Subject: Radio-controlled street sweeper for a gallery piece

Hello,

We are the technical team of a small performance company. For a two-hour piece in a gallery we need one radio-controlled street sweeper: a model van that drives near the audience, sprinkles the floor and scrubs it. It need not pick anything up. The scrubbing must be visible from the front and happen towards both sides of its path. It should look like a plain, hand-built box van with a lamp on its roof.

It travels in a case measuring 1000 x 500 x 550 mm inside, and one person lifts it out filled, so 10 kg is the limit. The floor is smooth and gets wet. There are cable covers with sloping sides, 15 mm high, and a ramp of 1 in 12. It should work at about 0.5 m/s, reach 1.2 m/s to clear the stage, and turn round in a lane 2.6 m wide.

It carries 2 litres of water, and one filling must last the show. We own 7.2 V, 5 Ah battery packs, 47 mm wide, 25 mm high and 135 to 139 mm long. One pack must give 0.8 hours. We can pause twice, for five minutes each time. The operator has four radio channels.

People will stand close. It must stop by itself if the radio is lost, and anyone must be able to cut the power without opening it. Filling and draining must also work with the van closed.

Cost matters moderately: we would rather pay for reliability than for finish. A model-making workshop will build it. There is no budget for moulds or dies, and one model-maker will assemble it with hand tools.

Regards,
The technical team

The designer's answer:

**What the gallery floor asks**

At about 7 kg dry plus 2 kg of water, the vehicle weighs 88 N, or some 44 N per axle. The ramp takes 88/12 = 7.3 N. I allow 2.6 N for rolling and 2.4 N for brush drag: 12.3 N in all. On 165 mm tyres that is 12.3 x 0.0825 = 1.0 N m at the rear wheels.

**Four wheels that stay down**

A rigid four-wheeled frame would lift a wheel on a 15 mm cable cover, and if that were a rear wheel, the differential would spin it. Independent suspension avoids that, but needs jointed drive shafts and many arms for one vehicle.

I choose two solid axles. Each rolls on a lengthwise tube in the sleeve of a printed wishbone, which swings on the frame 155 mm from the axle. Four bought oil dampers allow 17 mm up and 8 mm down. Their springs have 1.4 mm wire on a 16.6 mm mean diameter, with seven coils: 70,000 x 1.4^4 / (8 x 16.6^3 x 7) = 1.05 N/mm. Compressed 13 mm, four carry 55 N, close to the estimated sprung weight.

**Crawling speed from one motor**

A 540 motor turns at 7,000 rpm. With only a 65/15 spur pair and 34/11 bevels, the reduction is 13.4 and the top speed 4.5 m/s, with 0.47 N m rated, half of what the ramp takes. A further 51/17 pair gives 40.2:1. The wheels then turn at 174 rpm, or 1.5 m/s unloaded, with 1.4 N m rated and 4 N m peak against the 1.0 needed.

The propeller shaft runs inside the axle tube, with the gearbox at its front end near the swing pivot. At peak, the overhung bevel pinion pushes with about 285 N, 6.6 mm from its pin hole. The 5 mm seat with a 2 mm hole has a section modulus of about 5 mm³, so it sees 285 x 6.6 / 5 = 380 MPa. Soft 420 stainless, which yields at about 345, would bend; hardened to 48 HRC, it yields at about 1,300 and holds, even with the stress doubled to 760 at the hole's edge. At rated torque that edge sees 760 x 1.4/4 = 266 MPa, below a fatigue limit of some 500. The bearing behind the pinion takes 333 N.

**Steering at a standstill**

A standard servo sits in the front axle, so suspension travel doesn't steer the wheels. Dragging both tyres 32 mm off their kingpins takes 0.8 x 22 x 0.032 x 2 = 1.1 N m. The 24 mm horn on 30.3 mm steering arms reduces this to 0.9 N m. The servo gives 1.1 N m at peak but 0.5 rated, so steering while stopped must be brief.

**Brushes in front, where they are seen**

A full-width roller would sweep the middle too. Under the van it can't be seen, and ahead of the van a cable cover under one end lifts much of it. Two 130 mm cup brushes on separate hinged arms stay visible and follow the floor separately.

They stand 270 mm apart and lean forward 15 degrees, so their front edges scrub. Each needs about 3 N x 0.4 x 0.065 m = 0.08 N m; its gearmotor is rated at 0.15 N m at 160 rpm. A thumb screw in the arm's tail limits droop to 2 degrees, or parks the brush more than 25 mm clear.

The brass nozzles stand at the front ends of the arms, where they would be the first to meet a wall, or the ankle of someone standing close. So each arm's end tab is raised to carry a glued foam bumper, 30 mm deep, which reaches at least 15 mm further forward. It sits above the nozzle, outside the 60 degrees of its spray notch.

**A little water for two hours**

The tank's outlet leaves about 0.15 L behind. At the pump's 150 mL/min, the other 1.85 L would last 12 minutes; with the pump run for a tenth of the time, it lasts about 123. A peristaltic pump suits short bursts because its rollers hold the water back when stopped. Two 0.5 mm jets pass the flow at 6.4 m/s, behind a strainer with 0.15 mm mesh.

**A van folded from card**

A vacuum-formed shell needs a form for a single body. Card 1.5 mm thick needs only cutting, folding and gluing, and looks hand-built. The box is 410 mm long and the cab 279, both 310 wide. The lower edges stay about 150 mm above the wet floor. Arches of 106 mm radius let the front wheels steer. Two card ribs on plywood strips join the body to the deck.

**Making one chassis without moulds**

- Rails, deck, towers and brush arms are laser-cut aluminium sheet, bent where needed. Cross members are sawn bar.
- Wishbones, axle housings and the gearbox housing are nylon, printed from powder. Printing alone is too coarse for gear centres, so those seats are printed with 0.4 mm of stock and milled, and dowels locate the housings.
- Shafts and hexes are turned. The rear rims, which carry drive torque, are turned aluminium; the front ones are printed.
- Bevel gears, differential gears, bearings, dampers, tyres, tank, pump and motors are bought.

**Power, leads and stopping**

The pack lies across the rear deck, with foam taking up its length tolerance. A 25 A fuse and the main switch feed everything. A 10 A fuse guards the drive and a 5 A fuse the 6 V regulator. The switch lever stands out below the tail, where a hand can strike it down.

The four channels command steering, throttle, brushes and pump. On loss of signal the receiver sets the throttle to neutral, and a plain logic board stops brushes and pump at neutral pulses, and 0.1 s after the last pulse. Receiver, regulator and board share a gasketed box. Leads pass through grommets and have slack at the moving joints. The hoses from the pump to the spray bar have spring clips.

**Building and servicing it**

Rails and cross members come first, then the deck. Each axle is built complete with its wishbone and dampers, then hung on two pivot bolts and two damper bolts. Front beam, brushes, tank and electrics follow, then wheels and body. Four hand knobs and one lamp plug release the body for a battery change. A self-sealing coupling in the tail panel fills and drains the tank with the van closed.

**Check against the request**

Two changes asked for below, a brake on the drive and varnish on the card, are still missing from the model that follows, and they hold up the release.

- Case, 1000 x 500 x 550 mm: met. 887 mm long with brushes raised, under 450 wide at full lock, 468 high.
- Mass, 10 kg filled: about 9 kg by estimate; to be weighed.
- Speed: 1.5 m/s unloaded; 0.5 and 1.2 m/s under load to be tested.
- Ramp: met on torque, 1.4 N m rated against 1.0. Grip when wet is to be tested, and so is driving onto it with the brushes down: the ramp rises about 27 mm under their front edges before the wheels reach it, and they lift 29. The van must be chocked on the ramp until the drive's brake is fitted and has held it there.
- Cable covers: the axles have 17 mm of upward travel for 15; driving over them is to be tested.
- Turning in 2.6 m: met on geometry. With the inner front wheel at 27 degrees, the turn's centre lies 335/tan 27 + 138 = 795 mm aside, and the outer bumper sweeps a circle of about 2.4 m. Slip on the wet floor is to be tested.
- Water for two hours: to be tested. With the pump on for a tenth of the time there are only 3 minutes to spare, which a pump 3% over its rated flow would use up.
- 0.8 hours per pack: to be tested. It allows an average of 36 W with a fifth of the 36 Wh left; the coil that holds the new brake off must fit within that. Three packs then cover the show.
- Battery size and four channels: met. The tray's pocket is 49 x 144 mm, and its 10 mm foam yields 1 to 5 mm to the pack.
- Five-minute battery change: to be tested, as the body must come off.
- Scrubbing at both sides, seen from the front: met, but at least 140 mm between the brushes stays unscrubbed.
- Stop on radio loss, hand cut-off: missed on the ramp. Both cut the drive, but nothing then holds the vehicle against the slope's 7.3 N, or 0.6 N m at the wheels. The drive needs a spring-applied brake that both stops engage. Still to be worked out are its size, its place, as motor and gearbox have no free shaft end, and the switching of its coil, which must drop out on radio loss as well as at the main switch. On the level the stops are provided, and are to be tested before an audience comes near.
- Closed filling and draining: provided.
- Cost: not costed; to be worked out before release.
- No moulds or dies: met, as the made pieces are cut, bent, turned, milled or printed. Assembly with hand tools is to be tried, as bearings and clinch nuts are pressed in.
- Lamp on the roof: provided.

Other weak spots: card softens if soaked, so it must be varnished; the tyre passes within 2 mm of its arch at the extremes, and the arch must be trimmed if it rubs; and the bumpers are small. At 0.5 m/s the filled van carries 9 x 0.5^2 / 2 = 1.1 J, and whether one bumper takes that before the nozzle touches is to be tested. At 1.2 m/s it carries 6.5 J, so it may clear the stage only along an empty path. Whether you can keep one free is still open, and I need your answer.

design.py (build123d, millimetres) builds the pieces and their assembly, and ends with product, the parts list, where each made piece names the folder of its shop programs. Its other words: bodies: what moves as one, the first standing still; joins: how the copies of a body hold; joints: a tree, each at 0 in the pose drawn; after: joints that move first; holds_by: the pair that keeps a setting, or hand, or load; lifted: off the floor for this move; stops: copies that meet at the end of a range; loops: pins that close a linkage; couples: gears, screws, belts and cables; rolls: how it runs on the floor; springs: their two ends; cables: drawn only; order: each copy with the way it comes from, and how far; show: about six seconds of the product at work; along: threaded on before the wire is fixed; carries: the load of its use; yearly: how many are made in a year; spec: the ratings, loads, sizes and flows of such a product; turn: leaves its place by turning; drives: what moves each axis; tools: tool points with their payload. Part 1 of 4:

FILE: design.py
"""Radio-controlled street sweeper: a folded card van body on a sprung chassis, with two cup brushes and a sprinkler.

x runs forward from the rear axle, y to the left, z up from the floor.
"""

from math import acos, asin, atan2, cos, degrees, hypot, pi, radians, sin, tan

from build123d import *


# Play on the diameter in printed pieces: running, pushed in, and in milled seats for a sliding or a bonded bearing
RUNNING, PUSHED, SLIDING, BOND = 0.35, 0.3, 0.02, 0.06
# ISO 2338 dowels that locate printed housings: their reamed holes, tight and easy, and the depth reamed and drilled
DOWEL_D, DOWEL_LENGTH, DOWEL_TIGHT, DOWEL_EASY, DOWEL_DRILL, DOWEL_DEPTHS, DOWEL_BOSS, DOWEL_LEAD = 3, 10, 2.97, 3.02, 2.8, (5.5, 6.5), 9, 0.3
STOCK = 0.4  # what a printed blank carries on the faces that are milled afterwards
GRIND_STOCK = 0.2  # what a turned blank carries on the seats that are ground after hardening

# Wheels
WHEELBASE, TYRE_D, TYRE_W = 335, 165, 46
AXLE_Z = TYRE_D / 2
REAR_WHEEL_Y, FRONT_WHEEL_Y = 189, 170
RIM_D, RIM_SEAT_D, RIM_BORE, RIM_HALF, RIM_FLANGE, RIM_HOLE = 96, 90, 85, 21, 3, 8.2
REAR_WEB, FRONT_WEB = (6, 13), (-6, 1)  # back and face of a rim's web, outward from the tyre's middle
SPOKES, SPOKE_W, WINDOW_R, WINDOW_CORNER = 10, 4, (18, 39), 2.6
HEX_AF, HEX_D, HEX_LENGTH, HEX_SOCKET, HEX_PIN = 17, 18.8, 10, 4, 6  # 17 mm wheel hex of 1:8 trucks
WHEEL_SHAFT_D, WHEEL_THREAD, WHEEL_THREAD_LENGTH, HEX_PIN_HOLE = 8, 6, 12, 2.5

# Body
CARD, GLUE_GAP, GLUE_FLAP = 1.5, 0.2, 22  # fluted board is drawn as solid card
CARD_R = 3.5  # creases are folds over a form
BODY_W, ROOF_Z, SEAM_X, SEAM_GAP = 310, 403, 235, 1.5
BOX_LENGTH, BOX_HEIGHT = 410, 250
CAB_LENGTH, CAB_HEIGHT, CAB_ROOF, SCREEN_ANGLE = 279, 256, 172, 47
SCREEN_LENGTH = (CAB_LENGTH - CAB_ROOF) / cos(radians(SCREEN_ANGLE))
ARCH_R, ARCH_Z = 106, 90  # 2 clear of a tyre at full lock and full bump, with the other wheel at full droop
SCREEN_FLAP_W, NOSE_FLAP_W, NOSE_FLAP_H = 90, 22, 138
BAND_W, BAND_Z, BAND_T = 22, 235, 1
BEACON_X, BEACON_D, BEACON_TOP_D, BEACON_H, BEACON_WALL = 378, 52, 38, 65, 1.5
BEACON_SCREW_Y, BEACON_BASE_H = 15, 10
STRIP_XS, STRIP_W, STRIP_T, KNOB_Y = (-129, 434), 24, 6, 135
PEG_Y, PEG_D, PEG_H, PEG_PLAY, RIB_FOOT_HALF = 108, 14, 20, 0.4, 96
KNOB_D, KNOB_GRIP, KNOB_STEM, KNOB_THREAD = 16, 12, 18, 10

# Frame
RAIL_T, RAIL_Y, RAIL_TOP = 3.04, 60, 170
DECK_T, DECK_HALF, DECK_REAR = 1.52, 115, -160
DECK_Z = RAIL_TOP + DECK_T
TAIL_X, TAIL_YS, TAIL_Z, TAIL_LOW, SWITCH_Y, PANEL_HOLE = -167, (-16, 50), 136, 120, 32, 12.2  # the deck's tail panel, below the body's skirt
BAR, DECK_SCREW_Y, TOWER_SETBACK = 12.7, 40, 21
BAR_Z = RAIL_TOP - BAR / 2
BEAM_X, BEAM_Z, BEAM_W, BEAM_H, BEAM_T, BEAM_HALF = 464, 141, 38.1, 31.75, 3.175, 151
BEAM_SCREW_YS = (-28, -12, 12, 28)
BAR_XS = (-152, -TOWER_SETBACK, 204, WHEELBASE + TOWER_SETBACK, BEAM_X - BAR / 2)
TIE_BAR_AT, TIE_BAR_D = (WHEELBASE / 2, 120), 9.525
END_THREAD, END_DRILL = 11, 14

# Suspension, measured from an axle's centre toward the middle of the vehicle
PIVOT_X, PIVOT_Z, EYE_W = 155, 15, 7.4
BUSH_D, BUSH_LENGTH, BUSH_FLANGE, BUSH_BORE = 8, 8, 1.5, 4.2
TUBE_FROM, TUBE_TO, TUBE_D, TUBE_BORE, TUBE_SCREW, TUBE_STEP = 25, 105, 19.05, 9, 10, 0.5
NOSE_D, NOSE_TO, COLLAR_FROM = 32, 43, 89
DAMPER_Y, DAMPER_LOW, DAMPER_LENGTH, BUMP, DROOP = 105, 19.5, 104, 17, 8
TOWER_T, TOWER_HALF, TOWER_PORT_Z, LUG_T = 2.28, 62, 19, 4
BALL_D, BALL_LENGTH, ROD_END_LENGTH, ROD_END_THREAD = 8, 11, 16, 8
SEAT_T, SEAT_SPIGOT = 2, 2.5
SPRING_D, SPRING_WIRE, SPRING_LENGTH, SPRING_FREE, SPRING_COILS = 18, 1.4, 54, 67, 7

# Rear drive
BEARINGS = {"625": (5, 16, 5), "685": (5, 11, 5), "688": (8, 16, 5), "6800": (10, 19, 5)}
MOTOR_TEETH, SPUR_TEETH, FAST_MODULE = 15, 65, 0.6
LAY_TEETH, OUTPUT_TEETH, SLOW_MODULE = 17, 51, 0.8
PINION_TEETH, RING_TEETH, BEVEL_MODULE = 11, 34, 1
SPIDER_TEETH, SIDE_TEETH, DIFF_MODULE = 10, 16, 0.8
BACKLASH = 0.1  # off each wheel's teeth: a pair bears 0.27 of error in its centres
LAY_ANGLE = 36
LAY_REACH = SLOW_MODULE * (LAY_TEETH + OUTPUT_TEETH) / 2
LAY_Y, LAY_Z = -LAY_REACH * sin(radians(LAY_ANGLE)), LAY_REACH * cos(radians(LAY_ANGLE))
MOTOR_ANGLE = degrees(asin(LAY_Y / (FAST_MODULE * (MOTOR_TEETH + SPUR_TEETH) / 2)))
MOTOR_Z = LAY_Z + LAY_Y / tan(radians(MOTOR_ANGLE))
MOTOR_D, MOTOR_LENGTH, MOTOR_HOLES, MOTOR_SHAFT_D = 36, 50, 25, 3.175  # 540 motor
PLATE_X, PLATE_T, PLATE_LIP, COVER_DEPTH, LAY_FROM, LAY_LENGTH = 102, 4, 107.5, 28.5, 103, 29.5
SPUR_X, SPUR_SEAT_D = 109, 8
SPUR_FACE, LAY_PINION, OUTPUT_FACE = (2.5, 8), (14, 23.5), (13.5, 20.5)  # where the teeth begin and end on each piece
GEARBOX_LUGS = ((21, -19), (-27, -10), (-31, 45), (23, 45))
GEARBOX_DOWELS, MOTOR_PILOT_D, PLATE_BORE = ((26, 14), (-42.5, 22)), 13, 13
PROP_D, PROP_FROM, PROP_TO, PROP_PINS, END_FLOAT = 6.35, 14, 125, (21.5, 110), 0.3
PROP_SEAT_D, PROP_HRC = BEARINGS["625"][0] - 0.01, 48
PROP_SHOULDERS = (TUBE_FROM + BEARINGS["625"][2], TUBE_TO - BEARINGS["625"][2] - END_FLOAT)
OUTPUT_X = TUBE_TO + END_FLOAT
DIFF_D, DIFF_ROOM, DIFF_BORE, DIFF_BEARING_Y, SPIDER_BACK = 24, 7.6, 14.6, 13.5, 7.2
SPIDER_POCKET, DIFF_JOURNAL_BORE, CROSS_SHAFT_D, DIFF_THREAD = (10.4, 13), 6.1, 3, 8.5
DIFF_SCREWS = [(x, y) for x in (-8, 8) for y in (-5.5, 5.5)]
HALF_SHAFT_D, HALF_SHAFT_FROM, HALF_SHAFT_NECK, REAR_BEARING_Y = 9.525, 2.8, 22, 153
SPLINE_D, SPLINE_FLATS, SPLINE_TO = 6, 4.5, 9
CASE_SCREWS = [(x, y) for x in (-14, 14) for y in (-146, -84, -29, 29, 84, 146)] + [(33, -19.5), (33, 19.5)]
CASE_LUG, CASE_DOWELS, CASE_TUBE_HOLE = 5, ((-14, -56), (14, 56)), 3.1
SHIM_T, SHIM_BORE, SHIM_D = 0.5, 10.1, 12  # packs of 0.1 leaves behind the differential's bearings: they set its end play and the bevel gears' backlash
SEAT_FLOAT, SEAT_RELIEF, RELIEF_DEPTH = 0.2, 1.5, 0.4  # room at a printed shoulder, and the groove in which the ball mill runs out beside it
# Half seats of the axle case: diameter, and where they begin and end from its centre
DIFF_SEAT = (BEARINGS["6800"][1], DIFF_BEARING_Y, DIFF_BEARING_Y + BEARINGS["6800"][2])  # K7: the halves close on the outer rings
WHEEL_SEAT = (BEARINGS["688"][1] + SLIDING, REAR_BEARING_Y - SEAT_FLOAT, REAR_BEARING_Y + BEARINGS["688"][2] + SEAT_FLOAT)
TUBE_SEAT = (TUBE_D + SLIDING, TUBE_FROM - SEAT_FLOAT, NOSE_TO)

# Steering
KINGPIN_Y, KNUCKLE_HALF, KNUCKLE_TOP, SHOULDER = 138, 12, 14, 8
KNUCKLE_FLOAT = 0.4  # the inboard bearing stands clear of its shoulder, and is bonded with the wheel nut tight
AXLE_ROOT, AXLE_TIP, AXLE_DEPTH = 28, 16, 18  # the beam's width at the servo and at the jaws, and its depth
STEER_ARM = (28, 11.5)  # along and across the vehicle: the Ackermann angle
SERVO_X, SERVO_SEAT, SERVO_SHAFT_Y, SERVO_DEPTH, SERVO_LEAD_Z = 5, 13, -10, 27, -23
SERVO_HOLES = [(x, y) for x in (-5, 5) for y in (-24, 24)]  # standard servo, 48 x 10
HORN_Z, HORN_T, HORN_LENGTH, HORN_ANGLE = 26, 4, 24, -29
ROD_D, SPACER_D, SPACER_BORE = 5, 10, 8.1

# Brush gear, measured from the arm's hinge
BRUSH_Y, BRUSH_TILT, HINGE_X, ARM_SWING = 135, 15, 499, 10
ARM_T, ARM_DROP, ARM_INNER, ARM_TAIL, SPINDLE_X, ARM_LENGTH = 1.9, 12, 14.3, -26, 120, 167
NOZZLE_Y, NOZZLE_NECK, NOZZLE_TIP, NOZZLE_BORE = 21, 8, 15, 3
BUMPER_Z, BUMPER_H, BUMPER_L = 11, 14, 30  # its underside stays above the vee of the nozzle's notch
NOZZLE_JET, NOZZLE_LAND, NOTCH_DEPTH, NOTCH_ANGLE = 0.5, 3.5, 2.6, 60  # two jets pass the pump's 150 mL/min at 6.4 m/s and about 0.5 bar
DISC_D, DISC_T, DISC_DROP, BRISTLE_LENGTH, BRUSH_D = 100, 10, 12.5, 50, 130
HINGE_Z = (SPINDLE_X + BRUSH_D / 2) * sin(radians(BRUSH_TILT)) + (ARM_DROP + DISC_DROP + DISC_T + BRISTLE_LENGTH) * cos(radians(BRUSH_TILT))
BLOCK_HALF, BLOCK_HEEL, BLOCK_SCREWS = 14, -31, [(x, y) for x in (-24, -8) for y in (-9, 9)]
BLOCK_KNOB_X, BLOCK_KNOB_D, BLOCK_KNOB_H, BLOCK_KNOB_TIP, BLOCK_KNOB_PLAIN = -18, 12, 14, 1.1, 3
ARM_SET = 2  # the knob lets the arm droop so far: the bristle tips reach 5 below the road
KNOB_SPRING_D, KNOB_SPRING_WIRE, KNOB_SPRING_LENGTH, KNOB_SPRING_FREE, KNOB_SPRING_COILS = 6, 0.6, 10, 14, 6
PIN_GRIP, CLIP_END, CLIP_GROOVE = 2 * (ARM_INNER + ARM_T) + 0.6, 2.5, 0.75
GEARMOTOR_D, GEARMOTOR_LENGTH, GEARMOTOR_HOLES, GEARMOTOR_PILOT = 25, 52, 19, 12  # 370 motor on a ball-raced gearhead
GEARMOTOR_SHAFT, GEARMOTOR_SHAFT_D, GEARMOTOR_FLAT = 15, 6, 2.5
STAY_T, STAY_TOP, STAY_XS, STAY_HALF = 1.21, 24, (50, 68, 86, 141, 157), 11
STAY_SCREW_XS, MOTOR_PLUG_X = (56, 151), 96
HUB_SCREW_R, HUB_SCREW_ANGLES, HUB_SET_SCREW = 10.5, (60, 180, 300), 6.25
HUB_SPIGOT, HUB_FLANGE, HUB_WAIST_D, HUB_THROWER = 4, 4, 14, 1.5

# Sprinkler
TANK_X, TANK_L, TANK_W, TANK_H, TANK_GROOVE = 105, 180, 130, 102, 1.5
STRAP_XS, STRAP_W, STRAP_T, STRAP_HOLE_Y = (-45, 45), 20, 1.21, 77
HOSE_D, HOSE_BORE, HOSE_BEND, HOSE_Z = 6, 4, 20, 11
BARB, BARB_D, BARB_RIDGE = 10, 4.2, 4.8
CLEAT_T, CLEAT_W, CLEAT_H = 1.52, 24, 14
CLEAT_REACH = BAR_XS[2] - TANK_X
PUMP_AT, PUMP_PORT_Y, PUMP_HOLES, PUMP_HEAD_R = (283, -25), 9, 48.5, 18
INLET_Y, OUTLET_Y = PUMP_AT[1] + PUMP_PORT_Y, PUMP_AT[1] - PUMP_PORT_Y
FEED_Y = OUTLET_Y - 2 * HOSE_BEND
STRAINER_X, STRAINER_Z, STRAINER_HALF, VALVE_X, VALVE_HALF = 385, 158, 12, 278, 8
FILL_X, COUPLING_NECK = -42, 8
SPRAY_X, SPRAY_Z, SPRAY_D, SPRAY_WALL, SPRAY_HALF = 481, 133, 6.35, 1.2, 80
SPRAY_INLET_D, BARB_SPIGOT = 3.9, 2
CLIP_Y, CLIP_SCREW_X, CLIP_LEAD_X = 40, 10, 16.5

# Electrics
BATTERY_AT, BATTERY_SIZE, TRAY_FLOOR, TRAY_HOLE_Y = (-84, -25), (47, 135, 25), 2, 79  # 6-cell stick pack
TRAY_POCKET, TRAY_WALL, PAD_T = (49, 144), 9, 10  # with its foam pad, the pocket grips packs from 135 to 139 long
BATTERY_SHIFT = (TRAY_POCKET[1] - BATTERY_SIZE[1]) / 2
PLUG_AT, FUSE_AT, TERMINAL_AT, ESC_AT = (-96, 85), (-42, 92), (37, 100), (110, 94)
DRIVE_FUSE_AT, BRANCH_FUSE_AT = (182, 108), (182, 92)
DRIVE_PLUG_AT, SERVO_PLUG_AT, PUMP_PLUG_AT = (100, 80), (382, 36), (315, 4)  # under the deck
FUSE_HOLES, TERMINAL_HOLES = 36, 32
CASE_AT, CASE_SIZE, CASE_WALL, LID_T = (272, 60), (100, 104, 44), 2, 2.5
CASE_GASKET, GASKET_GAP = 3, 2  # the lid seats on collars, and squeezes the foam by a third
CASE_POSTS = [(x, y) for x in (-45, 45) for y in (-47, 47)]
CASE_FEET = [(x, y) for x in (-55, 55) for y in (-30, 12)]
CASE_PORT_X, CASE_PORT_Y, CASE_PORT_Z, GROMMET_D, GROMMET_BORE = 10, 22, 30, 16, 12
BOARD_AT, BOARD_SIZE, BOARD_POST = (10, -14), (66, 56, 1.6), 8
BOARD_HOLES = [(x, y) for x in (-29, 29) for y in (-24, 24)]
BOARD_SUPPLY, BOARD_INPUTS, BOARD_OUTPUTS = (-27, 0), [(0, 23), (16, 23)], [(x, -22) for x in (-18, -6, 6, 18)]
RECEIVER_AT, REGULATOR_AT = (12, 28), (-34, 16)
DECK_PORTS, BEACON_PLUG_AT = ((36, 76), (385, 0), (315, -32), (-42, SWITCH_Y), (FILL_X, 0)), (390, 50)
DECK_NUTS = (
    [(TANK_X + x, s * STRAP_HOLE_Y) for x in STRAP_XS for s in (-1, 1)]
    + [(PUMP_AT[0], PUMP_AT[1] + s * PUMP_HOLES / 2) for s in (-1, 1)]
    + [(BATTERY_AT[0], BATTERY_AT[1] + s * TRAY_HOLE_Y) for s in (-1, 1)]
    + [(FUSE_AT[0], FUSE_AT[1] + s * FUSE_HOLES / 2) for s in (-1, 1)]
    + [(x + s * FUSE_HOLES / 2, y) for x, y in (DRIVE_FUSE_AT, BRANCH_FUSE_AT) for s in (-1, 1)]
    + [(TERMINAL_AT[0] + s * TERMINAL_HOLES / 2, TERMINAL_AT[1]) for s in (-1, 1)]
    + [(CASE_AT[0] + x, CASE_AT[1] + y) for x, y in CASE_FEET]
)

X, Y, Z = Vector(1, 0, 0), Vector(0, 1, 0), Vector(0, 0, 1)
SIDES = (-1, 1)
CUT = Mode.SUBTRACT
ON_BASE = (Align.CENTER, Align.CENTER, Align.MIN)


# Features

def outline(points, plane=Plane.XY):
    """A closed sketch through the points; a third number rounds that corner."""
    area = sum(a[0] * b[1] - b[0] * a[1] for a, b in zip(points, [*points[1:], points[0]]))
    with BuildSketch(plane) as sketch:
        Polygon(*[tuple(p[:2]) for p in (points if area > 0 else points[::-1])], align=None)
        for x, y, radius in (p for p in points if len(p) == 3):
            fillet(sketch.vertices().sort_by_distance((x, y, 0))[0], radius)
    return sketch.sketch


def half_section(points):
    """The sketch (radius, z) of a round piece."""
    return outline(points, Plane.XZ)


def mirrored(points):
    """The points, and their images in the first axis on the way back."""
    return [*points, *[(p[0], -p[1], *p[2:]) for p in points[::-1]]]


def facing(point, way, across=None):
    """A place whose z axis points that way."""
    return Location(Plane(point, x_dir=across, z_dir=way))


def boss(point, way, d, length, mode=Mode.ADD):
    with Locations(facing(point, way)):
        Cylinder(d / 2, length, align=ON_BASE, mode=mode)


def bore(point, way, d, depth):
    boss(point, way, d, depth, CUT)


def seat(point, way, d, depth, lead=0.4):
    """A bore with a lead-in chamfer."""
    bore(point, way, d, depth)
    with Locations(facing(point, way)):
        Cone(d / 2 + lead, d / 2, lead, align=ON_BASE, mode=CUT)


def milled_seat(point, way, d, depth, stock):
    """A seat as finished, or with stock on its wall and floor as it is printed."""
    seat(point, way, d - 2 * stock, depth - stock, 0.4 + stock)


def dowel_hole(point, way, d):
    seat(point, way, d, DOWEL_DEPTHS[0], DOWEL_LEAD)
    bore(point, way, DOWEL_DRILL, DOWEL_DEPTHS[1])


def block(xs, ys, zs, radius=0, mode=Mode.ADD):
    """A box between the limits, with its upright edges rounded."""
    with BuildSketch(Plane.XY.offset(min(zs))) as sketch, Locations((sum(xs) / 2, sum(ys) / 2)):
        size = abs(xs[1] - xs[0]), abs(ys[1] - ys[0])
        RectangleRounded(*size, radius) if radius else Rectangle(*size)
    extrude(sketch.sketch, abs(zs[1] - zs[0]), mode=mode)


def both(half, middle=0):
    return middle - half, middle + half


def fold(plane, a, b, angle=90, t=CARD, r=CARD_R):
    """Folds the sheet that lies on the plane along its edge a to b (the sheet to the left).
    Gives the plane of the flange, with x from b to a, and y away from the fold."""
    a, b = plane.from_local_coords(a), plane.from_local_coords(b)
    along = (b - a).normalized()
    hinge = Axis(a + plane.z_dir * (r + t), -along)
    edge = Plane(b, x_dir=-along, z_dir=plane.z_dir.cross(along))
    revolve(outline([(0, 0), ((b - a).length, 0), ((b - a).length, t), (0, t)], edge), hinge, angle)
    inward = plane.z_dir.rotate(Axis((0, 0, 0), -along), angle)
    return Plane(b + (plane.z_dir - inward) * (r + t), x_dir=-along, z_dir=inward)


def glue_flap(plane, a, b, tapers=(10, 10)):
    length = hypot(b[0] - a[0], b[1] - a[1])
    flap = [(0, 0), (length, 0), (length - tapers[0], GLUE_FLAP), (tapers[1], GLUE_FLAP)]
    extrude(outline(flap, fold(plane, a, b)), CARD)


def involute(teeth, module, shift=0):
    """(radius, angle from the tooth's middle) along one flank, from root to tip."""
    pitch, pressure = module * teeth / 2, radians(20)
    base, root, tip = pitch * cos(pressure), pitch - module * (1.25 - shift), pitch + module * (1 + shift)
    half = (module * (pi / 2 + 2 * shift * tan(pressure)) - BACKLASH) / (2 * pitch) + tan(pressure) - pressure
    start = max(base, root)
    radii = [start + (tip - start) * (k / 5) ** 1.5 for k in range(6)]
    flank = [(r, half - tan(acos(base / r)) + acos(base / r)) for r in radii]
    return [(root, flank[0][1])] * (root < base) + flank


def tooth_gap(left, right, closing):
    """The face between two flanks, each given from root to tip."""
    edges = [Edge.make_line(left[0], right[0]), Edge.make_line(*closing)]
    for flank, end in zip((left, right), closing):
        edges += [Edge.make_spline(flank[-6:]), Edge.make_line(flank[-1], end)]
        edges += [Edge.make_line(*flank[:2])] * (len(flank) > 6)
    return Face(Wire(edges))


def spur_teeth(teeth, module, z0, z1):
    """Cuts 20 degree involute teeth, with one tooth on +x."""
    flank = involute(teeth, module)
    left = [Vector(r * cos(a), r * sin(a), z0) for r, a in flank]
    right = [Vector(r * cos(2 * pi / teeth - a), r * sin(2 * pi / teeth - a), z0) for r, a in flank]
    beyond = [Vector(p.X * 1.05, p.Y * 1.05, z0) for p in (left[-1], right[-1])]
    gap = Solid.extrude(tooth_gap(left, right, beyond), (0, 0, z1 - z0))
    with PolarLocations(0, teeth):
        add(gap, mode=CUT)


def bevel_cone(teeth, mate, module, shift, face):
    """(radius, z) of a bevel wheel's toe root, toe tip, heel tip and heel root, from the cones' apex."""
    cone, toe = atan2(teeth, mate), 1 - 2 * face / (module * hypot(teeth, mate))
    tip, root = [(module * (teeth / 2 + h * cos(cone)), module * (mate / 2 - h * sin(cone))) for h in (1 + shift, shift - 1.25)]
    return [(root[0] * toe, root[1] * toe), (tip[0] * toe, tip[1] * toe), tip, root]


def bevel_teeth(teeth, mate, module, shift, start=0):
    """Cuts straight bevel teeth, with one gap at the start angle."""
    cone, reach = atan2(teeth, mate), module * hypot(teeth, mate) / 2
    back = module * teeth / 2 / cos(cone)
    flank = involute(teeth / cos(cone), module, shift)

    def point(r, a, side, size):
        turn = side * (pi / teeth - a / cos(cone))
        p = Vector(r * cos(cone) * cos(turn), r * cos(cone) * sin(turn), module * mate / 2 + (back - r) * sin(cone))
        return p * (size * reach / p.dot(Vector(sin(cone), 0, cos(cone))))

    ends = []
    for size in (0.6, 1.1):
        left, right = ([point(r, a, side, size) for r, a in flank] for side in SIDES)
        ends.append(tooth_gap(left, right, [point(flank[-1][0] + module / 2, flank[-1][1], side, size) for side in SIDES]).outer_wire())
    with PolarLocations(0, teeth, start):
        add(Solid.make_loft(ends, ruled=True), mode=CUT)


def barb(point, way):
    """A barbed spigot for 4 mm hose."""
    boss(point, way, BARB_D, BARB / 2)
    with Locations(facing(Vector(point) + way * BARB / 2, way)):
        Cone(BARB_RIDGE / 2, BARB_D / 2 - 0.3, BARB / 2, align=ON_BASE)


# Body: the box and the cab have their origin on the roof, at the seam

ROOF = Plane((0, 0, 0), x_dir=X, z_dir=-Z)
FOLD_R = CARD + CARD_R
ROOF_HALF = BODY_W / 2 - FOLD_R
TUCK = CARD + GLUE_GAP + FOLD_R


def side_wall(side, x0, x1):
    """Folds a wall down from the roof. Gives its plane, and a map from (x, z) to that plane."""
    a, b = (x0, -side * ROOF_HALF), (x1, -side * ROOF_HALF)
    plane = fold(ROOF, *((a, b) if side > 0 else (b, a)))
    return plane, lambda x, z: tuple(plane.to_local_coords(Vector(x, side * BODY_W / 2, z)))[:2]


def make_rear_box():
    with BuildPart() as box:
        tail, corner = FOLD_R - BOX_LENGTH, TUCK - BOX_LENGTH
        extrude(outline(mirrored([(0, ROOF_HALF), (tail, ROOF_HALF)]), ROOF), CARD)
        for side in SIDES:
            wall, on = side_wall(side, corner, 0)
            extrude(outline([on(0, -FOLD_R), on(corner, -FOLD_R), on(corner, -BOX_HEIGHT), on(0, -BOX_HEIGHT)], wall), CARD)
            glue_flap(wall, *[on(corner, -BOX_HEIGHT), on(corner, -FOLD_R - 3)][::-side])
        back = fold(ROOF, (tail, ROOF_HALF), (tail, -ROOF_HALF))
        extrude(outline([(0, 0), (2 * ROOF_HALF, 0), (2 * ROOF_HALF, BOX_HEIGHT - FOLD_R), (0, BOX_HEIGHT - FOLD_R)], back), CARD)
    return box.part


def make_cab():
    slope = radians(SCREEN_ANGLE)
    brow, chin = FOLD_R * tan(slope / 2), FOLD_R * tan(pi / 4 - slope / 2)
    top = (CAB_ROOF + (FOLD_R * cos(slope) - TUCK) / sin(slope), -FOLD_R)
    knee = (CAB_LENGTH - TUCK, top[1] - (CAB_LENGTH - TUCK - top[0]) * tan(slope))
    along = lambda k: (top[0] + (knee[0] - top[0]) * k, top[1] + (knee[1] - top[1]) * k)
    with BuildPart() as cab:
        extrude(outline(mirrored([(SEAM_GAP, ROOF_HALF), (CAB_ROOF - brow, ROOF_HALF)]), ROOF), CARD)
        for side in SIDES:
            wall, on = side_wall(side, SEAM_GAP, top[0])
            extrude(outline([on(SEAM_GAP, -FOLD_R), on(*top), on(*knee), on(knee[0], -CAB_HEIGHT), on(SEAM_GAP, -CAB_HEIGHT)], wall), CARD)
            glue_flap(wall, *[on(*along(0.04)), on(*along(0.98))][::-side], tapers=(28, 28))
            glue_flap(wall, *[on(knee[0], knee[1] - 3), on(knee[0], -CAB_HEIGHT)][::-side])
        width, length = 2 * ROOF_HALF, SCREEN_LENGTH - brow - chin
        screen = fold(ROOF, (CAB_ROOF - brow, -ROOF_HALF), (CAB_ROOF - brow, ROOF_HALF), SCREEN_ANGLE)
        extrude(outline([(0, 0), (width, 0), (width, length), (0, length)], screen), CARD)
        nose = fold(screen, (width, length), (0, length), 90 - SCREEN_ANGLE)
        height = CAB_HEIGHT - SCREEN_LENGTH * sin(slope) - chin
        extrude(outline([(0, 0), (width, 0), (width, height, 8), (0, height, 8)], nose), CARD)
        bore((WHEELBASE - SEAM_X, -BODY_W, ARCH_Z - ROOF_Z), Y, 2 * ARCH_R, 2 * BODY_W)
        bore((BEACON_X - SEAM_X, 0, 0), -Z, 8, CARD)
        for side in SIDES:
            bore((BEACON_X - SEAM_X, side * BEACON_SCREW_Y, 0), -Z, 3.4, CARD)
    return cab.part


def corner_flap(length, width, tapers):
    """Laps an edge of the cab that runs along x."""
    top = Plane((0, 0, CARD), x_dir=X, z_dir=-Z)
    with BuildPart() as flap:
        extrude(outline([(0, CARD_R), (length, CARD_R), (length, width), (0, width)], top), CARD)
        glue_flap(top, (0, CARD_R), (length, CARD_R), tapers)
    return flap.part


def make_screen_flap():
    """On the left edge of the windscreen; x runs down the slope."""
    return corner_flap(SCREEN_LENGTH + 3, SCREEN_FLAP_W, (24, 24))


def make_nose_flap():
    """On the right corner of the nose; x runs upward."""
    return corner_flap(NOSE_FLAP_H, NOSE_FLAP_W, (0, 6))


def channel(half, width, leg, t):
    """A strip folded to a U, on its outer face."""
    flat = half - t - CARD_R
    extrude(outline(mirrored([(-width / 2, flat), (width / 2, flat)])), t)
    for side in SIDES:
        wall = fold(Plane.XY, (side * width / 2, side * flat), (-side * width / 2, side * flat), t=t)
        extrude(outline([(0, 0), (width, 0), (width, leg - t - CARD_R), (0, leg - t - CARD_R)], wall), t)


def make_seam_strip():
    with BuildPart() as strip:  # joins box and cab from inside
        channel(BODY_W / 2 - CARD, 40, BOX_HEIGHT - 12, CARD)
    return strip.part


def make_band():
    with BuildPart() as band:
        channel(BODY_W / 2 + BAND_T, BAND_W, BOX_LENGTH + BAND_T - 1, BAND_T)
    return band.part


def make_body_rib():
    """Stands on a mounting strip."""
    half, height = ROOF_HALF - CARD, 150
    with BuildPart() as rib:
        extrude(outline([(-half, FOLD_R), (half, FOLD_R), (half, height), (-half, height)]), CARD)
        glue_flap(Plane.XY, (half, FOLD_R + 4), (half, height))
        glue_flap(Plane.XY, (-half, height), (-half, FOLD_R + 4))
        foot = fold(Plane.XY, (-RIB_FOOT_HALF, FOLD_R), (RIB_FOOT_HALF, FOLD_R))
        extrude(outline([(0, 0), (2 * RIB_FOOT_HALF, 0), (2 * RIB_FOOT_HALF - 8, STRIP_W - FOLD_R), (8, STRIP_W - FOLD_R)], foot), CARD)
        block(both(half - 30), (35, height - 28), (0, CARD), 20, CUT)
    return rib.part


def make_mounting_strip():
    """The rear strip's round hole and the front strip's slot drop over the deck's pegs."""
    with BuildPart() as strip:
        Box(STRIP_W, BODY_W - 2 * CARD, STRIP_T, align=ON_BASE)
        with GridLocations(1, 2 * KNOB_Y, 1, 2):
            Hole(6.5 / 2)
        bore((0, -PEG_Y, 0), Z, PEG_D + PEG_PLAY, STRIP_T)
        with BuildSketch(), Locations((0, PEG_Y)):
            SlotCenterToCenter(1.5, PEG_D + PEG_PLAY)
        extrude(amount=STRIP_T, mode=CUT)
    return strip.part


def make_body_peg():
    """Its cone draws the body onto its seat from 6 aside."""
    with BuildPart() as peg:
        revolve(half_section([(0, 0), (PEG_D / 2, 0), (PEG_D / 2, STRIP_T, 4), (1.2, PEG_H, 1), (0, PEG_H)]), Axis.Z)
        seat((0, 0, 0), Z, 2.3, 10)
    return peg.part


def make_roof_lap():
    with BuildPart() as lap:
        Box(44, 2 * ROOF_HALF - 10, CARD, align=ON_BASE)
    return lap.part


def make_roof_patch():
    with BuildPart() as patch:
        Box(30, 48, CARD, align=ON_BASE)
    return patch.part


BEACON_SLOPE = (BEACON_D - BEACON_TOP_D) / 2 / BEACON_H


def make_beacon():
    foot, top = BEACON_D / 2, BEACON_TOP_D / 2
    with BuildPart() as beacon:
        revolve(half_section([(foot - BEACON_WALL, 0), (foot, 0), (top, BEACON_H, 3), (0, BEACON_H), (0, BEACON_H - BEACON_WALL),
                              (top - BEACON_WALL * (1 - BEACON_SLOPE), BEACON_H - BEACON_WALL, 1.5)]), Axis.Z)
    return beacon.part


def make_beacon_base():
    foot = BEACON_D / 2 - BEACON_WALL - 0.05
    with BuildPart() as base:
        Cone(foot, foot - BEACON_SLOPE * BEACON_BASE_H, BEACON_BASE_H, align=ON_BASE)
        bore((0, 0, 0), Z, 4, BEACON_BASE_H)
        seat((0, 0, BEACON_BASE_H), -Z, 6, 1)
        for side in SIDES:
            seat((0, side * BEACON_SCREW_Y, 0), Z, 2.3, BEACON_BASE_H)
            block((side * 7, side * 18), both(9), (2, BEACON_BASE_H), 4, CUT)
    return base.part


def make_body_knob():
    r, end = KNOB_D / 2, -KNOB_STEM - KNOB_GRIP
    with BuildPart() as knob:
        revolve(half_section([(0, end), (r - 0.5, end), (r, end + 0.5), (r, -KNOB_STEM - 0.5), (r - 0.5, -KNOB_STEM), (5, -KNOB_STEM), (5, 0), (1.9, 0), (1.9, 1.6),
                              (2.5, 2.2), (2.5, KNOB_THREAD - 0.6), (1.9, KNOB_THREAD), (0, KNOB_THREAD)]), Axis.Z)
    return knob.part


def make_tee_nut():
    with BuildPart() as nut:  # its four prongs are left out
        revolve(half_section([(2.5, -5), (3.25, -5), (3.25, 0), (7.5, 0), (7.5, 1.2), (2.5, 1.2)]), Axis.Z)
    return nut.part


# Wheels: z points outward from the tyre's middle

def make_tyre():
    r, half, bead = TYRE_D / 2, TYRE_W / 2, RIM_HALF - RIM_FLANGE
    with BuildPart() as tyre:
        revolve(half_section(mirrored([(RIM_SEAT_D / 2, bead - 5), (RIM_SEAT_D / 2, bead), (RIM_D / 2 + 0.5, bead), (RIM_D / 2 + 0.5, half - 2.5),
                                       (r - 24, half + 0.5, 30), (r, half - 2, 15)])), Axis.Z)
        revolve(foam_section(), Axis.Z, mode=CUT)
        for z in (-6.5, 0, 6.5):
            revolve(half_section([(r - 1.5, z - 0.8), (r + 1, z - 1.2), (r + 1, z + 1.2), (r - 1.5, z + 0.8)]), Axis.Z, mode=CUT)
    return tyre.part


def foam_section():
    bead = RIM_HALF - RIM_FLANGE - 5
    return half_section(mirrored([(RIM_SEAT_D / 2, bead), (RIM_D / 2 + 3, bead), (TYRE_D / 2 - 23, TYRE_W / 2 - 3, 6), (TYRE_D / 2 - 4, TYRE_W / 2 - 6, 11)]))


def make_tyre_insert():
    with BuildPart() as insert:
        revolve(foam_section(), Axis.Z)
    return insert.part


def rim_barrel():
    """Outside of a rim, from its inner edge to its flange."""
    seat_r = RIM_SEAT_D / 2
    return [(RIM_BORE / 2, -RIM_HALF), (seat_r - 0.8, -RIM_HALF), (seat_r, 0.8 - RIM_HALF), (seat_r, RIM_HALF - RIM_FLANGE),
            (RIM_D / 2, RIM_HALF - RIM_FLANGE), (RIM_D / 2, RIM_HALF - 0.8), (RIM_D / 2 - 0.8, RIM_HALF), (RIM_BORE / 2, RIM_HALF)]


def hex_socket(z, play=0.16):
    with BuildSketch(Plane.XY.offset(z)) as socket:
        RegularPolygon((HEX_AF + play) / 2, 6, major_radius=False)
        fillet(socket.vertices(), 2)
    return socket.sketch


def spoke_window():
    half = pi / SPOKES
    edge = lambda r: (r * cos(half - asin(SPOKE_W / 2 / r)), r * sin(half - asin(SPOKE_W / 2 / r)), WINDOW_CORNER)
    return outline(mirrored([edge(WINDOW_R[0]), edge(WINDOW_R[1])]))


def make_rear_rim(plain=False):
    back, face = REAR_WEB
    with BuildPart() as rim:
        revolve(half_section([*rim_barrel(), (RIM_BORE / 2 - 2, face), (RIM_HOLE / 2, face), (RIM_HOLE / 2, back), (RIM_BORE / 2, back)]), Axis.Z)
        if not plain:
            extrude(hex_socket(back), HEX_SOCKET, mode=CUT)
            window = extrude(spoke_window(), RIM_HALF, mode=Mode.PRIVATE)
            with PolarLocations(0, SPOKES):
                add(window, mode=CUT)
    return rim.part


def make_front_rim():
    back, face = FRONT_WEB
    with BuildPart() as rim:
        revolve(half_section([*rim_barrel(), (RIM_BORE / 2 - 5, face + 9, 6), (14, face, 10), (4.15, face), (4.15, back), (16, back),
                              (19, face - 2), (RIM_BORE / 2, face + 6)]), Axis.Z)
        extrude(hex_socket(back, PUSHED), HEX_SOCKET, mode=CUT)
        rib = extrude(half_section([(15, back), (RIM_BORE / 2 + 1, back - 6), (RIM_BORE / 2 + 1, face + 8), (15, face - 2)]), 1, both=True, mode=Mode.PRIVATE)
        with PolarLocations(0, 6):
            add(rib)
    return rim.part


REAR_HEX = REAR_WHEEL_Y + REAR_WEB[0] + HEX_SOCKET - REAR_BEARING_Y - BEARINGS["688"][2]
FRONT_HEX = FRONT_WHEEL_Y + FRONT_WEB[0] + HEX_SOCKET - KINGPIN_Y - KNUCKLE_HALF


def wheel_hex(length):
    """The wheel nut clamps its neck on the bearing at z = 0; the pin has play, and takes torque only."""
    r, neck = HEX_D / 2, length - HEX_LENGTH
    with BuildPart() as driver:
        revolve(half_section([(WHEEL_SHAFT_D / 2, 0), (4.9, 0), (5.2, 0.3), (5.2, neck), (r, neck), (r, length - 0.5), (r - 0.5, length),
                              (WHEEL_SHAFT_D / 2, length)]), Axis.Z)
        with BuildSketch():
            RegularPolygon(HEX_AF / 2, 6, major_radius=False)
        extrude(amount=length, mode=Mode.INTERSECT)
        bore((0, -r, length - HEX_PIN), Y, HEX_PIN_HOLE, HEX_D)
    return driver.part


def make_rear_hex():
    return wheel_hex(REAR_HEX)


def make_front_hex():
    return wheel_hex(FRONT_HEX)


def wheel_end(hex_end):
    """A shaft's outline from the wheel's pilot to the end of its thread."""
    r, core, z = WHEEL_SHAFT_D / 2 - 0.005, WHEEL_THREAD / 2 - 0.7, hex_end + 2
    tip = z + WHEEL_THREAD_LENGTH
    return [(r, z - 0.4), (r - 0.4, z), (core, z), (core, z + 1.8), (WHEEL_THREAD / 2, z + 2.5), (WHEEL_THREAD / 2, tip - 0.7), (core, tip), (0, tip)]


# Frame

def make_rail():
    """Drawn flat: x as in the vehicle, y its height."""
    mid, pivot, low = WHEELBASE / 2, AXLE_Z + PIVOT_Z, RAIL_TOP - 22
    with BuildPart() as rail:
        extrude(outline([(DECK_REAR, RAIL_TOP), (DECK_REAR, low + 6, 3), (DECK_REAR + 30, low, 20), (35, low, 30), (70, low - 12, 30),
                         (mid - 45, low - 12, 20), (mid - 24, pivot - 9, 9), (mid + 24, pivot - 9, 9), (mid + 45, low - 12, 20),
                         (WHEELBASE - 70, low - 12, 30), (WHEELBASE - 35, low, 30), (BEAM_X, low, 3), (BEAM_X, RAIL_TOP)]), RAIL_T)
        with Locations(*[(x, BAR_Z) for x in BAR_XS], TIE_BAR_AT):
            Hole(4.5 / 2)
        with Locations((PIVOT_X, pivot), (WHEELBASE - PIVOT_X, pivot)):
            Hole(4.3 / 2)
        with Locations(*[(x, low + 11) for x in (-120, -95, -70, -45, 10, 35, 300, 325, 385, 410, 435)]):
            Hole(5)
        with Locations(*[(x, low + 5) for x in (80, 110, 140, 170, 240, 268)]):
            Hole(9)
    return rail.part


def cross_member(beam_holes=()):
    with BuildPart() as bar:
        Box(BAR, 2 * RAIL_Y, BAR)
        for side in SIDES:
            tapped((0, side * RAIL_Y, 0), Y * -side)
            bore((0, side * DECK_SCREW_Y, -BAR), Z, 4, 2 * BAR)
        for y in beam_holes:
            bore((-BAR, y, 0), X, 4, 2 * BAR)
    return bar.part


def tapped(point, way):
    """A blind M4 hole."""
    bore(point, way, 4, END_THREAD)
    bore(point, way, 3.3, END_DRILL)


def make_cross_member():
    return cross_member()


def make_front_member():
    return cross_member(BEAM_SCREW_YS)


def make_tie_bar():
    with BuildPart() as bar:
        Cylinder(TIE_BAR_D / 2, 2 * RAIL_Y)
        for side in SIDES:
            tapped((0, 0, side * RAIL_Y), Z * -side)
    return bar.part


PEGS = [(x, s * PEG_Y) for x, s in zip(STRIP_XS, SIDES)]


def make_deck():
    """Its tail is folded down to a panel for the main switch and the fill coupling."""
    wing, notch = KNOB_Y + 11, DAMPER_Y - 17
    rear, front = STRIP_XS
    crease, width, drop = TAIL_X + 2 * DECK_T, TAIL_YS[1] - TAIL_YS[0], RAIL_TOP - DECK_T - TAIL_LOW
    with BuildPart() as deck:
        extrude(outline(mirrored([
            (DECK_REAR, RAIL_Y + 8, 5), (rear - 14, DECK_HALF, 10), (rear - 14, wing, 6), (rear + 14, wing, 6), (rear + 14, DECK_HALF, 6),
            (-13, DECK_HALF, 3), (-13, notch, 8), (13, notch, 8), (13, DECK_HALF, 3),
            (WHEELBASE - 13, DECK_HALF, 3), (WHEELBASE - 13, notch, 8), (WHEELBASE + 13, notch, 8), (WHEELBASE + 13, DECK_HALF, 3),
            (front - 14, DECK_HALF, 6), (front - 14, wing, 6), (front + 14, wing, 6), (front + 14, DECK_HALF, 10), (BEAM_X - 0.5, RAIL_Y + 8, 5)])), DECK_T)
        block((crease, DECK_REAR), TAIL_YS, (0, DECK_T))
        panel = fold(Plane((0, 0, DECK_T), x_dir=X, z_dir=-Z), (crease, -TAIL_YS[0]), (crease, -TAIL_YS[1]), t=DECK_T, r=DECK_T)
        extrude(outline([(0, 0), (width, 0), (width, drop, 10), (0, drop, 10)], panel), DECK_T)
        for y in (0, SWITCH_Y):
            bore((TAIL_X, y, TAIL_Z - RAIL_TOP), X, PANEL_HOLE, DECK_T)
        with Locations(*[(x, s * DECK_SCREW_Y) for x in (*BAR_XS, TANK_X - CLEAT_REACH) for s in SIDES]):
            Hole(4.5 / 2)
        with Locations(*[(x, s * KNOB_Y) for x in STRIP_XS for s in SIDES]):
            Hole(5.5 / 2)
        with Locations(*DECK_NUTS):
            Hole(4.2 / 2)
        with Locations(*DECK_PORTS):
            Hole(GROMMET_D / 2)
        with Locations(PUMP_AT):
            Hole(15)
        with Locations(*PEGS):
            Hole(3.4 / 2)
        for side in SIDES:
            block(both(1.5, BATTERY_AT[0] + side * (BATTERY_SIZE[0] / 2 + 0.75)), both(11, BATTERY_AT[1]), (0, DECK_T), 1, CUT)
        block((296, 332), both(5, FEED_Y), (0, DECK_T), 4, CUT)
        for xs, ys in (((30, 100), both(50)), ((112, 182), both(50)), ((30, 182), (-105, -88)), ((370, 408), (-100, -22)), ((244, 300), (28, 92))):
            block(xs, ys, (0, DECK_T), 8, CUT)
    return deck.part


def make_tower():
    """Its origin lies on the deck, over the axle; the foot points away from the vehicle's middle."""
    r = 2 * TOWER_T
    toe, heel = -TOWER_SETBACK - 7, -BALL_LENGTH / 2 - r
    eye = AXLE_Z + DAMPER_LOW + DAMPER_LENGTH - DECK_Z
    with BuildPart() as tower:
        extrude(outline(mirrored([(heel, TOWER_HALF), (toe, TOWER_HALF, 4)])), TOWER_T)
        wall = fold(Plane.XY, (heel, -TOWER_HALF), (heel, TOWER_HALF), t=TOWER_T, r=TOWER_T)
        half = [(TOWER_HALF, r), (TOWER_HALF, r + 9, 3), (DAMPER_Y + 8, eye - 6, 6), (DAMPER_Y + 8, eye + 7, 6), (50, eye + 7, 20), (30, eye - 1, 20)]
        extrude(outline([(TOWER_HALF + s * p[0], p[1] - r, *p[2:]) for s in SIDES for p in half[::s]], wall), TOWER_T)
        for side in SIDES:
            bore((-TOWER_SETBACK, side * DECK_SCREW_Y, 0), Z, 4.5, TOWER_T)
            bore((0, side * DAMPER_Y, eye), -X, 3.2, BALL_LENGTH)
            bore((0, side * 56, eye - 8), -X, 14, BALL_LENGTH)
        bore((0, 0, TOWER_PORT_Z), -X, GROMMET_D, BALL_LENGTH)
    return tower.part


def make_front_beam():
    """Stock angle; its origin lies at the heel."""
    with BuildPart() as beam:
        extrude(outline([(0, 0), (BEAM_W, 0), (BEAM_W, BEAM_T), (BEAM_T, BEAM_T), (BEAM_T, BEAM_H), (0, BEAM_H)], Plane.XZ), BEAM_HALF, both=True)
        for point, way, d in BEAM_HOLES:
            bore(point, way, d, BEAM_T)
    return beam.part


BEAM_HOLES = (
    [((0, y, BAR_Z - BEAM_Z), X, 4.5) for y in BEAM_SCREW_YS]
    + [((HINGE_X + x - BEAM_X, s * BRUSH_Y + y, 0), Z, 3.4) for s in SIDES for x, y in BLOCK_SCREWS]
    + [((SPRAY_X + CLIP_SCREW_X - BEAM_X, s * CLIP_Y, 0), Z, 3.4) for s in SIDES]
)


# Suspension: the origin is the axle's centre, and x points to the vehicle's middle

def make_wishbone():
    outer, start, end = RAIL_Y - 0.3, NOSE_TO + 0.3, COLLAR_FROM - 0.3
    inner = outer - EYE_W
    with BuildPart() as bone:
        extrude(outline(mirrored([(start + 2, 10), (end - 2, outer, 20), (PIVOT_X + 10, outer), (PIVOT_X + 10, inner), (end + 8, inner, 10), (end - 3, 14)]),
                        Plane.XY.offset(-10)), 40)
        extrude(outline([(start, -7), (end + 14, -7, 40), (PIVOT_X + 9, PIVOT_Z - 7, 7), (PIVOT_X + 9, PIVOT_Z + 11, 8), (end + 12, 8, 40), (start, 8)], Plane.XZ),
                RAIL_Y, both=True, mode=Mode.INTERSECT)
        boss((start, 0, 0), X, NOSE_D, end - start)
        for side in SIDES:
            extrude(outline([(start + 18, side * 20, 2), (end - 8, side * 20, 2), (end - 1, side * 47, 2)], Plane.XY.offset(-10)), 20, mode=CUT)
            seat((PIVOT_X, side * inner, PIVOT_Z), Y * side, BUSH_D + RUNNING, EYE_W)
        seat((start, 0, 0), X, TUBE_D + RUNNING, end - start)
    return bone.part


def make_pivot_bush():
    """Its screw clamps it on the rail at z = 0, and the wishbone turns on it."""
    r, top = BUSH_D / 2, BUSH_LENGTH + BUSH_FLANGE
    with BuildPart() as bush:
        revolve(half_section([(BUSH_BORE / 2, 0), (r - 0.3, 0), (r, 0.3), (r, BUSH_LENGTH), (r + 2, BUSH_LENGTH), (r + 2, top), (BUSH_BORE / 2, top)]), Axis.Z)
    return bush.part


def make_axle_tube():
    length, r, (_, outside, width) = TUBE_TO - TUBE_FROM, TUBE_D / 2, BEARINGS["625"]
    fit = outside / 2 - 0.005
    half = [(TUBE_BORE / 2, width + TUBE_STEP), (fit - 1.5, width + TUBE_STEP), (fit - 1.5, width), (fit, width), (fit, 0.3), (fit + 0.3, 0), (r - 0.3, 0), (r, 0.3)]
    with BuildPart() as tube:
        revolve(half_section(half + [(x, length - z) for x, z in half[::-1]]), Axis.Z)
        for z in (TUBE_SCREW, length - TUBE_SCREW):
            bore((-r, 0, z), X, 3, TUBE_D)
    return tube.part


def tube_screw_holes(x, d=3.3):
    """Flats and holes for the two screws that hold an axle tube."""
    for side in SIDES:
        bore((x, 0, 0), Z * side, d, NOSE_D)
        bore((x, 0, side * (NOSE_D / 2 - 0.4)), Z * side, 6.5, 3)


def make_tube_collar():
    with BuildPart() as collar:
        boss((COLLAR_FROM, 0, 0), X, NOSE_D, TUBE_TO + 2 - COLLAR_FROM)
        seat((COLLAR_FROM, 0, 0), X, TUBE_D + PUSHED, TUBE_TO - COLLAR_FROM)
        tube_screw_holes(TUBE_TO - TUBE_SCREW)
    return collar.part


def damper_lugs(way):
    """The lugs for the dampers' lower eyes, on that side of the axle."""
    for side in SIDES:
        face = Plane.YZ.offset(way * (BALL_LENGTH + LUG_T) / 2 - LUG_T / 2)
        y = side * DAMPER_Y
        extrude(outline([(y - 8, 0), (y + 8, 0), (y + 5, DAMPER_LOW + 5, 4), (y - 5, DAMPER_LOW + 5, 4)], face), LUG_T)
        block((0, way * BALL_LENGTH / 2), both(6, y), (0, 10))
        bore((0, y, DAMPER_LOW), X * way, 3.2, BALL_LENGTH + LUG_T)


def make_rod_end():
    """The ball's axis is x, and the shank points along z."""
    with BuildPart() as end:
        boss((-2.2, 0, 0), X, 12.5, 4.4)
        revolve(half_section([(0, 4), (2.1, 4), (3.2, 9), (3.2, ROD_END_LENGTH), (1.5, ROD_END_LENGTH), (1.5, 6), (0, 6)]), Axis.Z)
        bore((0, 0, 6), Z, 3, 1)
        Sphere(BALL_D / 2 + 0.03, mode=CUT)
    return end.part


def make_rod_end_ball():
    with BuildPart() as ball:
        Sphere(BALL_D / 2)
        boss((-BALL_LENGTH / 2, 0, 0), X, 5, BALL_LENGTH)
        boss((-BALL_LENGTH / 2, 0, 0), X, 7, 0.8)
        bore((-BALL_LENGTH / 2, 0, 0), X, 3.05, BALL_LENGTH)
    return ball.part


SPRING_FROM = ROD_END_LENGTH + SEAT_T

DAMPER_FROM = SPRING_FROM + BUMP + 4
PISTON_FROM = DAMPER_FROM + 7 + DROOP


def make_damper_body():
    """Measured from the lower eye."""
    top, collar, floor = DAMPER_LENGTH - ROD_END_LENGTH, SPRING_FROM + SPRING_LENGTH, PISTON_FROM - DROOP
    with BuildPart() as damper:
        revolve(half_section([(2.05, DAMPER_FROM), (5.5, DAMPER_FROM), (6.5, DAMPER_FROM + 1), (6.5, collar - 3), (7.2, collar - 3), (7.2, collar),
                              (9.5, collar), (9.5, collar + 4), (6.5, collar + 4), (6.5, top - 8), (7.5, top - 8), (7.5, top - 3), (4, top),
                              (1.5, top), (1.5, top + ROD_END_THREAD), (0, top + ROD_END_THREAD), (0, PISTON_FROM + 3 + BUMP),
                              (5, PISTON_FROM + 3 + BUMP), (5, floor), (2.05, floor)]), Axis.Z)
    return damper.part


def make_damper_rod():
    tip = ROD_END_LENGTH - ROD_END_THREAD
    with BuildPart() as rod:
        revolve(half_section([(0, tip), (1.5, tip), (1.5, SPRING_FROM), (2, SPRING_FROM), (2, PISTON_FROM), (4.95, PISTON_FROM),
                              (4.95, PISTON_FROM + 3), (0, PISTON_FROM + 3)]), Axis.Z)
    return rod.part


def make_spring_seat():
    top = SEAT_T + SEAT_SPIGOT
    with BuildPart() as cup:
        revolve(half_section([(1.6, 0), (9.5, 0), (9.5, SEAT_T), (7.2, SEAT_T), (7.2, top - 0.5), (6.7, top), (3, top), (3, SEAT_T), (1.6, SEAT_T)]), Axis.Z)
    return cup.part


def make_spring():
    with BuildPart() as spring:
        Cylinder(SPRING_D / 2, SPRING_LENGTH, align=ON_BASE)
        Hole(SPRING_D / 2 - SPRING_WIRE)
    return spring.part


# Rear axle and gearbox

def axle_case(side, stock=0):
    """The upper (1) or lower (-1) half. Split face, seats, dowel holes and the hole that places the torque tube are machined together."""
    end, (diff_d, diff_from, diff_to), (wheel_d, wheel_from, wheel_to), (tube_d, tube_from, _) = REAR_BEARING_Y + 7, DIFF_SEAT, WHEEL_SEAT, TUBE_SEAT
    relief = lambda d, y, way: [(d / 2 + RELIEF_DEPTH, y), (d / 2 + RELIEF_DEPTH, y + way * SEAT_RELIEF), (d / 2 - stock, y + way * SEAT_RELIEF)][::-way]
    with BuildPart() as case:
        revolve(outline(mirrored([(0, end), (11, end), (11.5, end - 1), (11.5, end - 18), (10, end - 26), (10, 40), (13, 23), (22, 15, 4)])), Axis.Y)
        extrude(outline(mirrored([(-DAMPER_Y + 8, 11), (-15, 20), (15, 20), (DAMPER_Y - 8, 11)]), Plane.YZ), 2.5, both=True)
        boss((0, 0, 0), X, NOSE_D, NOSE_TO)
        for x, y in CASE_SCREWS:
            boss((x, y, -12), Z, 8, 12 + CASE_LUG)
            block((x, 0 if abs(y) > 20 else x - 20), both(3.5, y), (-6, 3))
        for x, y in CASE_DOWELS:
            boss((x, y, -DOWEL_BOSS), Z, 8, 2 * DOWEL_BOSS)
            block((x, 0), both(3.5, y), both(4))
        split(bisect_by=Plane.XY.offset(-side * stock), keep=Keep.TOP if side > 0 else Keep.BOTTOM)
        if side > 0:
            damper_lugs(-1)
        revolve(outline(mirrored([(0, end), (6.5, end), (6.5, wheel_to), *relief(wheel_d, wheel_to, -1), *relief(wheel_d, wheel_from, 1), (6.5, wheel_from),
                                  (6, REAR_BEARING_Y - 10), (6, 26), (7.8, 23), (7.8, diff_to), *relief(diff_d, diff_to, -1), (diff_d / 2 - stock, diff_from), (19, diff_from, 1)])), Axis.Y, mode=CUT)
        bore((0, 0, 0), X, 16, TUBE_FROM)
        seat((NOSE_TO, 0, 0), -X, tube_d - 2 * stock, NOSE_TO - tube_from, 0.4 + stock)
        bore((tube_from, 0, 0), X, tube_d + 2 * RELIEF_DEPTH, SEAT_RELIEF)
        tube_screw_holes(TUBE_FROM + TUBE_SCREW, CASE_TUBE_HOLE - 2 * stock)
        if not stock:
            for x, y in CASE_DOWELS:
                dowel_hole((x, y, 0), Z * side, DOWEL_EASY if side > 0 else DOWEL_TIGHT)
        for x, y in CASE_SCREWS:
            bore((x, y, -side * STOCK), Z * side, *((3.4, CASE_LUG + STOCK) if side > 0 else (2.3, 10 + STOCK)))
            bore((x, y, CASE_LUG), Z, 6.4, 20)
    return case.part


def make_upper_axle_case():
    return axle_case(1)


def make_lower_axle_case():
    return axle_case(-1)


def diff_journal():
    """The outline of the stub that carries a differential bearing."""
    r, width = BEARINGS["6800"][0] / 2 + 0.005, BEARINGS["6800"][2]
    return [(6.2, DIFF_ROOM + 3), (6.2, DIFF_BEARING_Y - SHIM_T), (r, DIFF_BEARING_Y - SHIM_T), (r, DIFF_BEARING_Y + width - 0.4), (r - 0.4, DIFF_BEARING_Y + width),
            (DIFF_JOURNAL_BORE / 2, DIFF_BEARING_Y + width), (DIFF_JOURNAL_BORE / 2, DIFF_ROOM)]


def spider_pocket():
    with BuildSketch(Plane.XY.offset(-DIFF_ROOM)) as pocket:
        RectangleRounded(SPIDER_POCKET[0], 2 * SPIDER_BACK + 0.3, 2.1)
    return pocket.sketch


def make_diff_case(plain=False):
    """Its axis is z, and the spiders' axis y."""
    r = DIFF_D / 2
    with BuildPart() as case:
        revolve(half_section([(DIFF_BORE / 2, -DIFF_ROOM), (r - 0.4, -DIFF_ROOM), (r, 0.4 - DIFF_ROOM), (r, DIFF_ROOM + 2), (r - 1, DIFF_ROOM + 3),
                              *diff_journal(), (DIFF_BORE / 2, DIFF_ROOM)]), Axis.Z)
        if not plain:
            extrude(spider_pocket(), SPIDER_POCKET[1], mode=CUT)
            bore((0, -DIFF_D, 0), Y, CROSS_SHAFT_D - 0.02, 2 * DIFF_D)
            for x, y in DIFF_SCREWS:
                bore((x, y, -DIFF_ROOM), Z, 2, DIFF_THREAD)
                bore((x, y, -DIFF_ROOM), Z, 1.6, DIFF_THREAD + 1.5)
    return case.part


def make_ring_gear():
    cone = bevel_cone(RING_TEETH, PINION_TEETH, BEVEL_MODULE, -0.35, 4.5)
    with BuildPart() as gear:
        revolve(half_section([(DIFF_D / 2 + 0.05, DIFF_ROOM), (DIFF_D / 2 + 0.05, cone[0][1] + 0.3), *cone[1:], (cone[3][0], DIFF_ROOM + 3), *diff_journal()]), Axis.Z)
        bevel_teeth(RING_TEETH, PINION_TEETH, BEVEL_MODULE, -0.35)
        with Locations(*DIFF_SCREWS):
            Hole(1.2)
    return gear.part


def make_bevel_pinion():
    cone = bevel_cone(PINION_TEETH, RING_TEETH, BEVEL_MODULE, 0.35, 4.5)
    with BuildPart() as gear:
        revolve(half_section([(2.5, cone[0][1]), *cone, (4.5, cone[3][1]), (4.5, TUBE_FROM - 0.6), (3.4, TUBE_FROM - 0.6), (3.4, TUBE_FROM), (2.5, TUBE_FROM)]), Axis.Z)
        bevel_teeth(PINION_TEETH, RING_TEETH, BEVEL_MODULE, 0.35, 180 / PINION_TEETH)
        bore((0, -5, PROP_PINS[0]), Y, 2, 10)
    return gear.part


def make_side_gear():
    cone = bevel_cone(SIDE_TEETH, SPIDER_TEETH, DIFF_MODULE, -0.3, 2.3)
    with BuildPart() as gear:
        revolve(half_section([(0, cone[0][1]), *cone, (cone[3][0] - 0.5, DIFF_ROOM - 0.1), (0, DIFF_ROOM - 0.1)]), Axis.Z)
        bevel_teeth(SIDE_TEETH, SPIDER_TEETH, DIFF_MODULE, -0.3)
        with BuildSketch():
            Circle(SPLINE_D / 2 + 0.03)
            Rectangle(SPLINE_FLATS + 0.06, 2 * SPLINE_D, mode=Mode.INTERSECT)
        extrude(amount=DIFF_ROOM, mode=CUT)
    return gear.part


def make_spider_gear():
    cone = bevel_cone(SPIDER_TEETH, SIDE_TEETH, DIFF_MODULE, 0.3, 2.3)
    with BuildPart() as gear:
        revolve(half_section([(1.53, cone[0][1]), *cone, (cone[3][0] - 0.3, SPIDER_BACK), (1.53, SPIDER_BACK)]), Axis.Z)
        bevel_teeth(SPIDER_TEETH, SIDE_TEETH, DIFF_MODULE, 0.3, 180 / SPIDER_TEETH)
    return gear.part


HALF_SHAFT_HEX = REAR_BEARING_Y + BEARINGS["688"][2] + REAR_HEX
